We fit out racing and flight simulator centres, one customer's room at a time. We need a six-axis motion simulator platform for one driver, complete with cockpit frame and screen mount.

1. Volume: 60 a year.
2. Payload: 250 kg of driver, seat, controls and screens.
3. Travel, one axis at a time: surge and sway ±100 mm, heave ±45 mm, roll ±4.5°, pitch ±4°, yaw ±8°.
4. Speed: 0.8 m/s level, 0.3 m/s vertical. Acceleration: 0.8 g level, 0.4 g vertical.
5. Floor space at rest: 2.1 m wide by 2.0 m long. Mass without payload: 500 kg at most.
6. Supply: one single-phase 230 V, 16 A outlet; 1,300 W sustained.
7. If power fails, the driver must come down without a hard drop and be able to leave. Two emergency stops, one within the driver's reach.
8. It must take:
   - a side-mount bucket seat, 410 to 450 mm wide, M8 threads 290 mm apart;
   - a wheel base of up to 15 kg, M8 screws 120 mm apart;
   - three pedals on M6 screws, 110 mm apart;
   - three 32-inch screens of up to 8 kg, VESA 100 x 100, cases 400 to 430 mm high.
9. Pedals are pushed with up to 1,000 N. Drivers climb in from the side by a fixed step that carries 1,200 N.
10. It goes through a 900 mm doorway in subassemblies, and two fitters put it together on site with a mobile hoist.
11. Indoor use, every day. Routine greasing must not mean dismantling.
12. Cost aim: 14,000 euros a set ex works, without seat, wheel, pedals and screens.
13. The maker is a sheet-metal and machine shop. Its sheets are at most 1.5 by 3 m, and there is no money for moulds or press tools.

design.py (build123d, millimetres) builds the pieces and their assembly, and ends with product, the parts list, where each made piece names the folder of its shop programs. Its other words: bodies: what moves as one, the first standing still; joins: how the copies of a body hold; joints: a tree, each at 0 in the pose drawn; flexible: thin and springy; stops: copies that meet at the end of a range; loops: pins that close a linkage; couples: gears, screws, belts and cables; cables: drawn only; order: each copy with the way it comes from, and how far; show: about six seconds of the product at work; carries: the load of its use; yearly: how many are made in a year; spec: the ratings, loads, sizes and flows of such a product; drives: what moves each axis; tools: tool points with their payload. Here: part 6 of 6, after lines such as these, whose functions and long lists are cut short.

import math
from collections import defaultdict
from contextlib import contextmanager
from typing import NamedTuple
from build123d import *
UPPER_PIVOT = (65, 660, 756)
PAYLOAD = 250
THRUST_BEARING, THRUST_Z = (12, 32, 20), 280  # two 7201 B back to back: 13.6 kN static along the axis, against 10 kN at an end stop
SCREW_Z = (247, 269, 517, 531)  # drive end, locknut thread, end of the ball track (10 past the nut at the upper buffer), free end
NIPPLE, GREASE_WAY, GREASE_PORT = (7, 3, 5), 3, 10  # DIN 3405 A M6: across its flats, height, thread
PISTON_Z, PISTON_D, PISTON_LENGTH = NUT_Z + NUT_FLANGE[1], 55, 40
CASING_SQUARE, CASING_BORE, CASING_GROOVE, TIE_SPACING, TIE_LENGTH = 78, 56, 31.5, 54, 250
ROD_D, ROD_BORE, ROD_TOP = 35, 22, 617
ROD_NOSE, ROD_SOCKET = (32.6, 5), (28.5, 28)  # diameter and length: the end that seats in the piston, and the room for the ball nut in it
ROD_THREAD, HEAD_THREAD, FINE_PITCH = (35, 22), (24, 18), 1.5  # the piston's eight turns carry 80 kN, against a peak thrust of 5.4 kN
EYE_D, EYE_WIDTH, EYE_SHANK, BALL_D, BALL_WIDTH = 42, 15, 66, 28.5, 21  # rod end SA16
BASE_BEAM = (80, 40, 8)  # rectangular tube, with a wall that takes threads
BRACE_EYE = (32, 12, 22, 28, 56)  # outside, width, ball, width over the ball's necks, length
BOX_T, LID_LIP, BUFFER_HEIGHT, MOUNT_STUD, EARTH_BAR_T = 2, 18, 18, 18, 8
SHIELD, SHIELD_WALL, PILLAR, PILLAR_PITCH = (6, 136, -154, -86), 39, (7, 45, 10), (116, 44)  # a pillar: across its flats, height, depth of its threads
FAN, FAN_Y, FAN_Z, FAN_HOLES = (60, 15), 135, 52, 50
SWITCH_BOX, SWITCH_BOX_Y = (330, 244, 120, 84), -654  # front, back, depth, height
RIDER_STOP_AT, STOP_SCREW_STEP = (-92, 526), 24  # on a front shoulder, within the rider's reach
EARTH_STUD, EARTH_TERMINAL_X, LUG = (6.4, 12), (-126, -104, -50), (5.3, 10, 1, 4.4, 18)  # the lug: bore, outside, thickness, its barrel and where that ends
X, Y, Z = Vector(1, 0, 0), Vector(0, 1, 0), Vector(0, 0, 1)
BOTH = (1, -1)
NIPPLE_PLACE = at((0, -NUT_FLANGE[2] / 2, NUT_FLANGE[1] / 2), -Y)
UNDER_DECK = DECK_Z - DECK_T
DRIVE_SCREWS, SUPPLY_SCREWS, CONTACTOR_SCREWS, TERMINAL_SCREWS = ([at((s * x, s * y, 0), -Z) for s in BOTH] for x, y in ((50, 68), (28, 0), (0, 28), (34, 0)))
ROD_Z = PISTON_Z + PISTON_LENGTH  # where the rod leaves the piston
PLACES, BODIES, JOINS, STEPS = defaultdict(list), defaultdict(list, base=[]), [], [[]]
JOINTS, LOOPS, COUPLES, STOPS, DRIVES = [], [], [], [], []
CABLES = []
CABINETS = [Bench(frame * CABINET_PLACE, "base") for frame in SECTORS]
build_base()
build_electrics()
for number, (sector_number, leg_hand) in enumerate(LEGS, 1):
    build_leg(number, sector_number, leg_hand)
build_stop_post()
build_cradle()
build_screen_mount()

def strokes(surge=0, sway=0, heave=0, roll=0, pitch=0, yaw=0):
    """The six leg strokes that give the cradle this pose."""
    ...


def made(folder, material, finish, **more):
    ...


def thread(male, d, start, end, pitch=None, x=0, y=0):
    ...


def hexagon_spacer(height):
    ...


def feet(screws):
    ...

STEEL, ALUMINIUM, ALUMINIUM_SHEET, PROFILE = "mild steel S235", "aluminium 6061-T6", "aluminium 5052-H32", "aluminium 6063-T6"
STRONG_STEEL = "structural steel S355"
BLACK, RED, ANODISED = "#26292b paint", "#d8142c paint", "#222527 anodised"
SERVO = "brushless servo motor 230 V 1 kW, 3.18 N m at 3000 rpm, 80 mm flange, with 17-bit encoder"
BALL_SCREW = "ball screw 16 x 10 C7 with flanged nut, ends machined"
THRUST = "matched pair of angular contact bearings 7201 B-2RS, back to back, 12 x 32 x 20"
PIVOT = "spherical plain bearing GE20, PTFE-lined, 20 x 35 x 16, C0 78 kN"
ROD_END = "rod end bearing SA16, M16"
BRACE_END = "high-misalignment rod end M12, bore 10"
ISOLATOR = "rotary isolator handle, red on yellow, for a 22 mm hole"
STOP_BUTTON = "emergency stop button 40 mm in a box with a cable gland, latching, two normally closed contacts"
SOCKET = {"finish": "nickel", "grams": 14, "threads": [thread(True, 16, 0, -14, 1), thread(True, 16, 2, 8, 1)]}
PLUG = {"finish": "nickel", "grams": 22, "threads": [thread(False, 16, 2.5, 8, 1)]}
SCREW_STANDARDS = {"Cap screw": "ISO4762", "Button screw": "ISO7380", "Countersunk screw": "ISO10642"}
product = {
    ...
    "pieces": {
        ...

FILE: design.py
        "Locknut M10": {"bought": "ISO7040 M10"},
        "Locknut M12": {"bought": "ISO7040 M12"},
        "Bearing plate": made("bearing_plate", ALUMINIUM, RED),
        "Bearing plate left": made("bearing_plate_left", ALUMINIUM, RED),
        "Pivot bearing inner": {"bought": PIVOT, "material": "bearing steel 100Cr6", "finish": "steel", "grams": 34},
        "Pivot bearing outer": {"bought": PIVOT, "material": "bearing steel 100Cr6", "finish": "steel", "grams": 31},
        "Cross": made("cross", "alloy steel 42CrMo4", "blackened steel"),
        "Support ring": {"bought": "support ring DIN 988, 28 x 35 x 2, hardened", "finish": "blackened steel"},
        "Pivot cap": {"bought": "rubber-cased sealing cap 30 x 4", "material": "rubber NBR", "finish": "black rubber"},
        "Pin bush": {"bought": "flanged sintered bronze bush 16 x 20 x 18", "material": "sintered bronze", "finish": "bronze"},
        "Yoke pin": {"bought": "hardened and ground dowel pin ISO 8734, 16 m6 by 80", "material": "bearing steel 100Cr6", "finish": "steel"},
        "Set screw": {"bought": "ISO4026 M6x12"},
        "Yoke": made("yoke", ALUMINIUM, ANODISED),
        "Foot plate": made("foot_plate", ALUMINIUM_SHEET, RED),
        "Motor strap": made("motor_strap", STEEL, "blackened steel"),
        "Dowel": {"bought": "ISO2338 12x22"},
        "Servo motor": {"bought": SERVO, "finish": "black paint", "grams": 2100},
        "Servo rotor": {"bought": SERVO, "finish": "steel", "grams": 800},
        "Coupling": {"bought": "double-disc coupling 40 x 48 with keyed clamp hubs, bores 19 and 10, 12 N m", "finish": "aluminium", "grams": 130},
        "Bearing housing": made("bearing_housing", ALUMINIUM, ANODISED),
        "Thrust bearing inner": {"bought": THRUST, "finish": "steel", "grams": 24},
        "Thrust bearing outer": {"bought": THRUST, "finish": "steel", "grams": 50},
        "Bearing locknut": {"bought": "precision locknut M12 x 1, 19 square, with two locking screws", "finish": "blackened steel", "threads": [thread(False, 12, 0, 8, 1)]},
        "Screw key": {"bought": "parallel key DIN 6885 A 3 x 3 x 16", "material": "steel C45", "finish": "steel"},
        "Steady clip": {"bought": "DIN6799 8"},
        "Bearing cap": made("bearing_cap", ALUMINIUM, "aluminium"),
        "Lower buffer": {"bought": "polyurethane buffer ring 22 x 45 x 36, 94 Shore A", "material": "TPU", "finish": "#b5462d rubber"},
        "Upper buffer": {"bought": "polyurethane buffer ring 34 x 52 x 16, 94 Shore A", "material": "TPU", "finish": "#b5462d rubber"},
        "Striker": made("striker", STEEL, "blackened steel"),
        "Ball screw": {"bought": BALL_SCREW, "finish": "steel", "grams": 350, "threads": [thread(True, 12, SCREW_Z[1], THRUST_Z + 1, 1)]},
        "Ball nut": {"bought": BALL_SCREW, "finish": "steel", "grams": 230, "threads": [{"male": False, "d": 6, "pitch": 1, "from": list(NIPPLE_PLACE.position), "to": list(NIPPLE_PLACE.position + Y * (NIPPLE[2] + 2))}]},
        "Grease nipple": {"bought": "flush grease nipple DIN 3405 A, M6", "finish": "zinc steel", "grams": 2, "threads": [thread(True, 6, 0, -NIPPLE[2])]},
        "Steady ring": made("steady_ring", "acetal (POM)", "white plastic"),
        "Piston": made("piston", ALUMINIUM, "aluminium", threads=[thread(False, ROD_THREAD[0], PISTON_LENGTH, PISTON_LENGTH - ROD_THREAD[1] + ROD_NOSE[1], FINE_PITCH)]),
        "Piston key": {"bought": "parallel key DIN 6885 A 8 x 7 x 18, bronze", "material": "phosphor bronze", "finish": "bronze"},
        "Guide band": {"bought": "split guide ring 56 x 1.5 x 12, bronze-filled PTFE", "flexible": True, "material": "PTFE", "finish": "#b89a5a plastic"},
        "Rod": made("rod", "steel C45", "chrome", threads=[thread(True, ROD_THREAD[0], ROD_NOSE[1] - ROD_THREAD[1], -3, FINE_PITCH), thread(False, HEAD_THREAD[0], ROD_TOP - ROD_Z, ROD_TOP - ROD_Z - HEAD_THREAD[1] - 1, FINE_PITCH)]),
        "Casing": made("casing", PROFILE, ANODISED),
        "Top block": made("top_block", ALUMINIUM, ANODISED),
        "Tie bolt": {"bought": "long socket cap screw DIN 912, M8 by 250, 12.9", "finish": "blackened steel", "threads": [thread(True, 8, 40 - TIE_LENGTH, -TIE_LENGTH)]},
        "Rod bush": {"bought": "wrapped PTFE-lined bush 35 x 39 x 20", "material": "phosphor bronze", "finish": "bronze"},
        "Wiper": {"bought": "press-in rod wiper 35 x 43 x 4/7 with a steel insert", "material": "rubber NBR", "finish": "black rubber"},
        "Red plate": made("red_plate", ALUMINIUM_SHEET, RED),
        "Top plate": made("top_plate", STEEL, BLACK),
        "Rod head": made("rod_head", "stainless steel 303", "stainless steel", threads=[thread(True, HEAD_THREAD[0], -HEAD_THREAD[1], -3, FINE_PITCH)]),
        "Jam nut M16": {"bought": "ISO4035 M16"},
        "Tab washer": {"bought": "lock washer with two tabs for M16", "material": "steel DC01", "finish": "zinc steel"},
        "Rod end": {"bought": ROD_END, "finish": "zinc steel", "grams": 170, "threads": [thread(True, 16, -EYE_SHANK, -EYE_D / 2 - 3)]},
        "Rod end ball": {"bought": ROD_END, "finish": "chrome", "grams": 50},
        "Ball spacer": made("ball_spacer", "alloy steel 42CrMo4", "zinc steel"),
        "Joint block": made("joint_block", "aluminium 7075-T6", "aluminium"),
        "Shroud": made("shroud", STEEL, BLACK),
        "Back cover": made("back_cover", STEEL, BLACK),
        "Cable duct": made("cable_duct", STEEL, BLACK),
        "Grommet": {"bought": "split twin cable grommet 30 x 13 with strain relief", "material": "rubber EPDM", "finish": "black rubber"},
        "Deck": made("deck", STEEL, BLACK),
        "Inner deck": made("inner_deck", STEEL, BLACK),
        "Cheek rib": made("cheek_rib", STEEL, BLACK),
        "Cheek spacer": made("cheek_spacer", ALUMINIUM, RED),
        "Cross rib": made("cross_rib", STEEL, BLACK),
        "End rib": made("end_rib", STEEL, BLACK),
        "Edge beam": made("edge_beam", STEEL, BLACK),
        "Inner beam": made("inner_beam", STEEL, BLACK),
        "Side angle": made("side_angle", STEEL, BLACK),
        "Levelling foot": {"bought": "levelling foot 60 with rubber sole, M12 stem and jam nut", "finish": "black rubber", "grams": 190, "threads": [thread(True, 12, UNDER_DECK - BASE_BEAM[1], UNDER_DECK - BASE_BEAM[1] + 18)]},
        "Link bar": made("link_bar", STEEL, BLACK),
        "Fishplate": made("fishplate", STEEL, BLACK),
        "Link doubler": made("link_doubler", STEEL, BLACK),
        "Inner link": made("inner_link", STEEL, BLACK),
        "Spacer": made("spacer", ALUMINIUM, RED),
        "Tread bracket": made("tread_bracket", STEEL, BLACK),
        "Tread": made("tread", ALUMINIUM_SHEET, "#62666a anodised"),
        "Tread panel": made("tread_panel", STEEL, BLACK),
        "Step panel": made("step_panel", STEEL, BLACK),
        "Step riser": made("step_riser", STEEL, BLACK),
        "Step leg right": made("step_leg_right", STEEL, BLACK),
        "Step leg left": made("step_leg_left", STEEL, BLACK),
        "Lower tread": made("lower_tread", ALUMINIUM_SHEET, "aluminium"),
        "Upper tread": made("upper_tread", ALUMINIUM_SHEET, "aluminium"),
        "Cradle side": made("cradle_side", STEEL, BLACK),
        "Cradle front": made("cradle_front", STEEL, BLACK),
        "Inner window plate": made("inner_window_plate", STEEL, BLACK),
        "Outer window plate": made("outer_window_plate", STEEL, BLACK),
        "Shoulder": made("shoulder", STEEL, BLACK),
        "Arm shelf": made("arm_shelf", STEEL, BLACK),
        "Arm floor": made("arm_floor", STEEL, BLACK),
        "Corner gusset": made("corner_gusset", STEEL, BLACK),
        "Cross member": made("cross_member", STEEL, BLACK),
        "Foot deck": made("foot_deck", ALUMINIUM_SHEET, "aluminium"),
        "Lifting eye": {"bought": "lifting eye bolt DIN 580 M8", "finish": "zinc steel", "grams": 60, "threads": [thread(True, 8, 0, -13)]},
        "Brace eye": {"bought": BRACE_END, "finish": "zinc steel", "grams": 80, "threads": [thread(True, 12, -BRACE_EYE[4], -BRACE_EYE[0] / 2 - 3)]},
        "Brace eye ball": {"bought": BRACE_END, "finish": "chrome", "grams": 30},
        "Thick washer": {"bought": "heavy washer DIN 7349, 10.5 x 25 x 4", "finish": "zinc steel"},
        "Seat washer": {"bought": "heavy washer DIN 7349, 8.4 x 21 x 4", "finish": "zinc steel"},
        "Jam nut M12": {"bought": "ISO4035 M12"},
        "Long brace rear": made("long_brace_rear", ALUMINIUM, RED),
        "Long brace front": made("long_brace_front", ALUMINIUM, RED),
        "Cross brace": made("cross_brace", ALUMINIUM, RED),
        "Brace fork": made("brace_fork", STEEL, BLACK),
        "Spring pin": {"bought": "heavy spring pin DIN 1481, 8 by 36", "material": "spring steel", "finish": "blackened steel"},
        "Front post": made("front_post", PROFILE, ANODISED),
        "Rear post": made("rear_post", PROFILE, ANODISED),
        "Wheel rail": made("wheel_rail", PROFILE, ANODISED),
        "Pedal rail": made("pedal_rail", PROFILE, ANODISED),
        "Seat rail": made("seat_rail", PROFILE, ANODISED),
        "End cap": {"bought": "profile end cap 40 x 40", "material": "PA6-GF30", "finish": "black plastic"},
        "Wide end cap": {"bought": "profile end cap 80 x 40", "material": "PA6-GF30", "finish": "black plastic"},
        "Slot nut": {"bought": "T-slot nut M8 for slot 8", "finish": "zinc steel", "grams": 10, "threads": [thread(False, 8, -2.3, -10.3)]},
        "Clamping lever": {"bought": "adjustable clamping lever 63, M8 x 16", "finish": "black paint", "grams": 70, "threads": [thread(True, 8, 0, -16)]},
        "Post plate": made("post_plate", STEEL, BLACK),
        "Post tie": made("post_tie", STEEL, BLACK),
        "Bridge": made("bridge", STEEL, BLACK),
        "Wheel deck": made("wheel_deck", STEEL, BLACK),
        "Pedal yoke": made("pedal_yoke", STEEL, BLACK),
        "Pedal box": made("pedal_box", STEEL, BLACK),
        "Pedal plate": made("pedal_plate", STEEL, BLACK),
        "Seat bracket": made("seat_bracket", STEEL, BLACK),
        "Holder": made("holder", STEEL, BLACK),
        "Upright plate": made("upright_plate", STEEL, BLACK),
        "Outer arm plate": made("outer_arm_plate", STEEL, BLACK),
        "Black spacer": {"folder": "spacer", "material": ALUMINIUM, "finish": BLACK},
        "Short spacer": made("short_spacer", ALUMINIUM, RED),
        "Upright root": made("upright_root", STEEL, BLACK),
        "Upright saddle": made("upright_saddle", STEEL, BLACK),
        "Outer arm foot": made("outer_arm_foot", STEEL, BLACK),
        "Outer arm saddle": made("outer_arm_saddle", STEEL, BLACK),
        "Stay lug right": made("stay_lug_right", STEEL, BLACK),
        "Stay lug left": made("stay_lug_left", STEEL, BLACK),
        "Stay": made("stay", ALUMINIUM, RED),
        "Centre rail": made("centre_rail", PROFILE, "aluminium"),
        "Side rail": made("side_rail", PROFILE, ANODISED),
        "Corner plate": made("corner_plate", STEEL, BLACK),
        "Hook bracket": made("hook_bracket", STEEL, BLACK),
        "VESA bracket": made("vesa_bracket", STEEL, BLACK),
        "Upper hook": made("upper_hook", STRONG_STEEL, BLACK),
        "Lower hook": made("lower_hook", STRONG_STEEL, BLACK),
        "Screen lever": {"bought": "adjustable clamping lever 63, M6 x 12", "finish": "black paint", "grams": 65, "threads": [thread(True, 6, 0, -12)]},
        "VESA plate": made("vesa_plate", STEEL, BLACK),
        "VESA pad": made("vesa_pad", STEEL, BLACK),
        "Cabinet": made("cabinet", STEEL, BLACK),
        "Cabinet lid": made("cabinet_lid", STEEL, BLACK),
        "Port frame": made("port_frame", STEEL, "#3a3e41 paint"),
        "Socket plate": made("socket_plate", STEEL, "zinc steel"),
        "Baffle": made("baffle", STEEL, BLACK),
        "Baffle grommet": {"bought": "open grommet, bore 12, for a 16 mm hole in 2 mm sheet", "material": "rubber EPDM", "finish": "black rubber"},
        "Heat shield": made("heat_shield", STEEL, "zinc steel"),
        "Pillar": hexagon_spacer(PILLAR[1]),
        "Lid pillar": hexagon_spacer(SWITCH_BOX[3] - 2 * BOX_T),
        "Earth stud": {"bought": "flush self-clinching earth stud M5 by 12", "finish": "zinc steel", "threads": [thread(True, 5, 0, EARTH_STUD[1])]},
        "Toothed washer": {"bought": "serrated lock washer DIN 6798 A 5.3", "material": "spring steel", "finish": "zinc steel"},
        "Rubber mount": {"bought": "rubber mount 25 x 18, M6 stud and M6 thread", "finish": "black rubber", "grams": 22, "threads": [thread(True, 6, 0, -MOUNT_STUD), thread(False, 6, BUFFER_HEIGHT, BUFFER_HEIGHT - 8)]},
        "Servo drive": {"bought": "servo drive 230 V 1 kW, 6 A rated, 18 A peak, CANopen, with safe torque off and dynamic brake", "finish": "dark grey plastic", "grams": 1100, "threads": feet(DRIVE_SCREWS)},
        "Power supply": {"bought": "enclosed power supply 230 V to 24 V 25 W", "finish": "aluminium", "grams": 160, "threads": feet(SUPPLY_SCREWS)},
        "Brake resistor": {"bought": "finned brake resistor 50 ohm, 200 W in forced air, with 160 C thermal cut-out and silicone leads", "finish": "aluminium", "grams": 340},
        "Contactor": {"bought": "two-pole mini contactor 250 V 25 A, normally open, 24 V 2 W coil", "finish": "grey plastic", "grams": 110, "threads": feet(CONTACTOR_SCREWS)},
        "Terminal block": {"bought": "covered distribution terminal block 250 V 32 A, L N PE", "finish": "grey plastic", "grams": 110, "threads": feet(TERMINAL_SCREWS)},
        "Fan": {"bought": "fan 60 x 60 x 15, 24 V 3 W", "finish": "black plastic", "grams": 40, "threads": [thread(False, 4, 0, FAN[1], x=x * FAN_HOLES / 2, y=y * FAN_HOLES / 2) for x in BOTH for y in BOTH]},
        "Control board": made("control_board", "FR4", "green plastic"),
        "Standoff": {"bought": "STANDOFF M3x20"},
        "Socket nut": {"bought": "ISO4035 M16x1"},
        "Gland nut": {"bought": "ISO4035 M16x1.5"},
        "Gland": {"bought": "GLAND M16", "finish": "black plastic"},
        "Rocker switch": {"bought": "snap-in two-pole rocker switch with thermal circuit breaker 250 V 16 A, 30 x 22", "material": "PA6", "finish": "red plastic", "grams": 14},
        "Cabinet inlet": {"bought": "snap-in IEC C20 inlet with mains filter 250 V 16 A", "material": "PA6", "finish": "black plastic", "grams": 70},
        "Circuit breaker": {"bought": "snap-in push-to-reset thermal circuit breaker 250 V 16 A", "material": "PA6", "finish": "black plastic", "grams": 12},
        "Cabinet plug": {"bought": "IEC C19 connector 250 V 16 A", "material": "PVC", "finish": "black plastic", "grams": 50},
        "Mains inlet": {"bought": "IEC C20 flange inlet 250 V 16 A", "material": "PA6", "finish": "black plastic", "grams": 20},
        "Motor socket": {"bought": "keyed circular power socket M16, 3 poles and earth, 630 V 20 A", **SOCKET},
        "Motor plug": {"bought": "keyed circular power plug M16, 3 poles and earth, 630 V 20 A", **PLUG},
        "Encoder socket": {"bought": "keyed circular signal socket M16, 8 poles, screened", **SOCKET},
        "Encoder plug": {"bought": "keyed circular signal plug M16, 8 poles, screened", **PLUG},
        "Switch box": made("switch_box", STEEL, BLACK),
        "Switch box lid": made("switch_box_lid", STEEL, BLACK),
        "Earth bar": made("earth_bar", "brass C260", "brass"),
        "Ring lug": {"bought": "crimp ring terminal for M5, 1.5 to 2.5 mm2", "material": "copper", "finish": "copper"},
        "Isolator": {"bought": ISOLATOR, "material": "PA6", "finish": "#f2d21b plastic", "grams": 35, "threads": [thread(True, 22, 0, -14, 1)]},
        "Isolator knob": {"bought": ISOLATOR, "material": "PA6", "finish": "#e0242c plastic", "grams": 25},
        "Isolator contacts": {"bought": "two-pole contact block 25 A for a rotary isolator", "material": "PA6", "finish": "grey plastic", "grams": 90, "threads": [thread(False, 22, -BOX_T, -BOX_T - 13, 1)]},
        "Pilot lamp": {"bought": "snap-in pilot lamp 12 mm, 230 V", "material": "PC", "finish": "#b98a3a plastic", "grams": 5},
        "Seam sleeve": {"bought": "self-adhesive cable cover, bore 8.4, cut to 40 mm", "material": "PVC", "finish": "black plastic"},
        "Post foot": made("post_foot", STEEL, BLACK),
        "Stop post": made("stop_post", STEEL, BLACK),
        "Stop shelf": made("stop_shelf", STEEL, BLACK),
        "Stop box": {"bought": STOP_BUTTON, "material": "PC", "finish": "#f2c21b plastic", "grams": 120, "threads": [thread(False, 4, 0, 9, x=s * STOP_SCREW_STEP, y=s * STOP_SCREW_STEP) for s in BOTH]},
        "Stop button": {"bought": STOP_BUTTON, "material": "PC", "finish": "#e0242c plastic", "grams": 25},
        **{name: {"bought": f"{SCREW_STANDARDS[kind]} {size}", "finish": "zinc steel"} for name in PLACES for kind, _, size in [name.rpartition(" ")] if kind in SCREW_STANDARDS},
        # Every screw without a self-locking nut, and the rod's two fine threads, are set with thread locker, which is no piece and no join
    },
    "bodies": BODIES,
    "joins": JOINS,
    # Pedal plate, wheel deck, seat brackets, screen brackets and hooks slide and tilt in their slots once their levers and screws are loose; they stand here as set
    "joints": JOINTS,
    "loops": LOOPS,
    "couples": COUPLES,
    "stops": STOPS,
    "drives": DRIVES,
    "tools": [{"on": "Foot deck-1", "at": [0, 0, UPPER_PIVOT[2]], "payload_kg": PAYLOAD}],
    # Rails: 230 V, 11 A peak, from the C20 inlet through a 16 A breaker, the two-pole isolator and the terminal block to the three cabinets (3 x 1.5 mm2 each; filter inlet, two-pole rocker with breaker);
    #   in each cabinet on in single cores of 1.5 mm2, to the power supply and through the contactor to both drives;
    #   24 V, 1 A, from each cabinet's power supply to its control board, which makes 5 V and 3.3 V, 0.5 A, for itself.
    #   The controller holds the six drives together to 2.5 kW: 250 kg are lifted at 370 mm/s, or thrown at 0.5 g up to 200 mm/s.
    # Earth: each wire has a lug, a toothed washer and an M5 screw or stud of its own, which holds nothing else: six in each cabinet, and others on the earth bar, the switch box, the lids, the decks and the cradle.
    #   The legs are earthed by their motor cables, the cradle by a slack lead from the rear deck.
    # Motors, 6 A rated, 18 A peak: each from its servo drive by a 4 x 1.5 mm2 screened cable, 9 mm. Encoders: each to the same drive by a 7 mm screened cable. No holding brakes:
    #   without power a drive shorts its motor, and the cradle sinks slowly on the lower buffers, which also catch a leg that falls freely. At power-up each leg homes there at low torque: the buffer tells the turn, the encoder the rest.
    # Brake resistor, 120 W at most in full heave, about 125 C with 0.06 m2 of fins in the fan's air: two leads from one drive, which shares its 325 V DC link with the other by two cores of 1.5 mm2.
    #   Its cut-out lies in series with the contactor's coil, so it takes the mains off both drives without the controller; the controller reads it, parks the other legs and keeps the coil off.
    # Drives: CAN and safe torque off from the control board by one lead each. Fan: 24 V from the control board. Pilot lamp: across the terminal block.
    # Each kind of lead has a plug of its own at the control board: supply JST VH 2-pole; fan, contactor, cut-out and drives JST XH 2-, 3-, 4- and 5-pole.
    # Stop buttons: two normally closed loops, one at 24 V and one at 0 V, run in series through the stop ports of all three boards and back along the RJ45 leads; the spare port has a bridging plug.
    #   On each board each loop holds a force-guided relay for one torque-off input of both drives; the controller reads both back, and won't start again unless both have dropped.
    # A cable of several cores is one line, and cable ties, data plugs and the plugs inside the boxes are left off
    "cables": CABLES,
    "order": STEPS[0],
    "show": [{"move": strokes(**pose), "seconds": seconds} for pose, seconds in [
        (dict(heave=50), 0.6), (dict(heave=-50), 0.8), (dict(surge=105), 0.7), (dict(surge=-125), 0.8), (dict(sway=105), 0.7), (dict(sway=-105), 0.8),
        (dict(roll=4.8), 0.6), (dict(pitch=4.4), 0.6), (dict(yaw=9), 0.6), (dict(yaw=-9), 0.7), ({}, 0.5)]],
    "carries": [{"on": ["Seat bracket-1", "Seat bracket-2"], "newtons": PAYLOAD * 9.81}],
    "spec": {"grams": 455500, "size": [1825, 1761, None], "volts": 230, "watts": 1300, "mates": [[f"VESA plate-{n}", "VESA 100"] for n in (1, 2, 3)],
             "loads": [{"on": "Upper tread-1", "newtons": 1200, "way": [0, 0, -1]}, {"on": "Pedal plate-1", "newtons": 1000, "way": [0, -1, 0]}]},
}
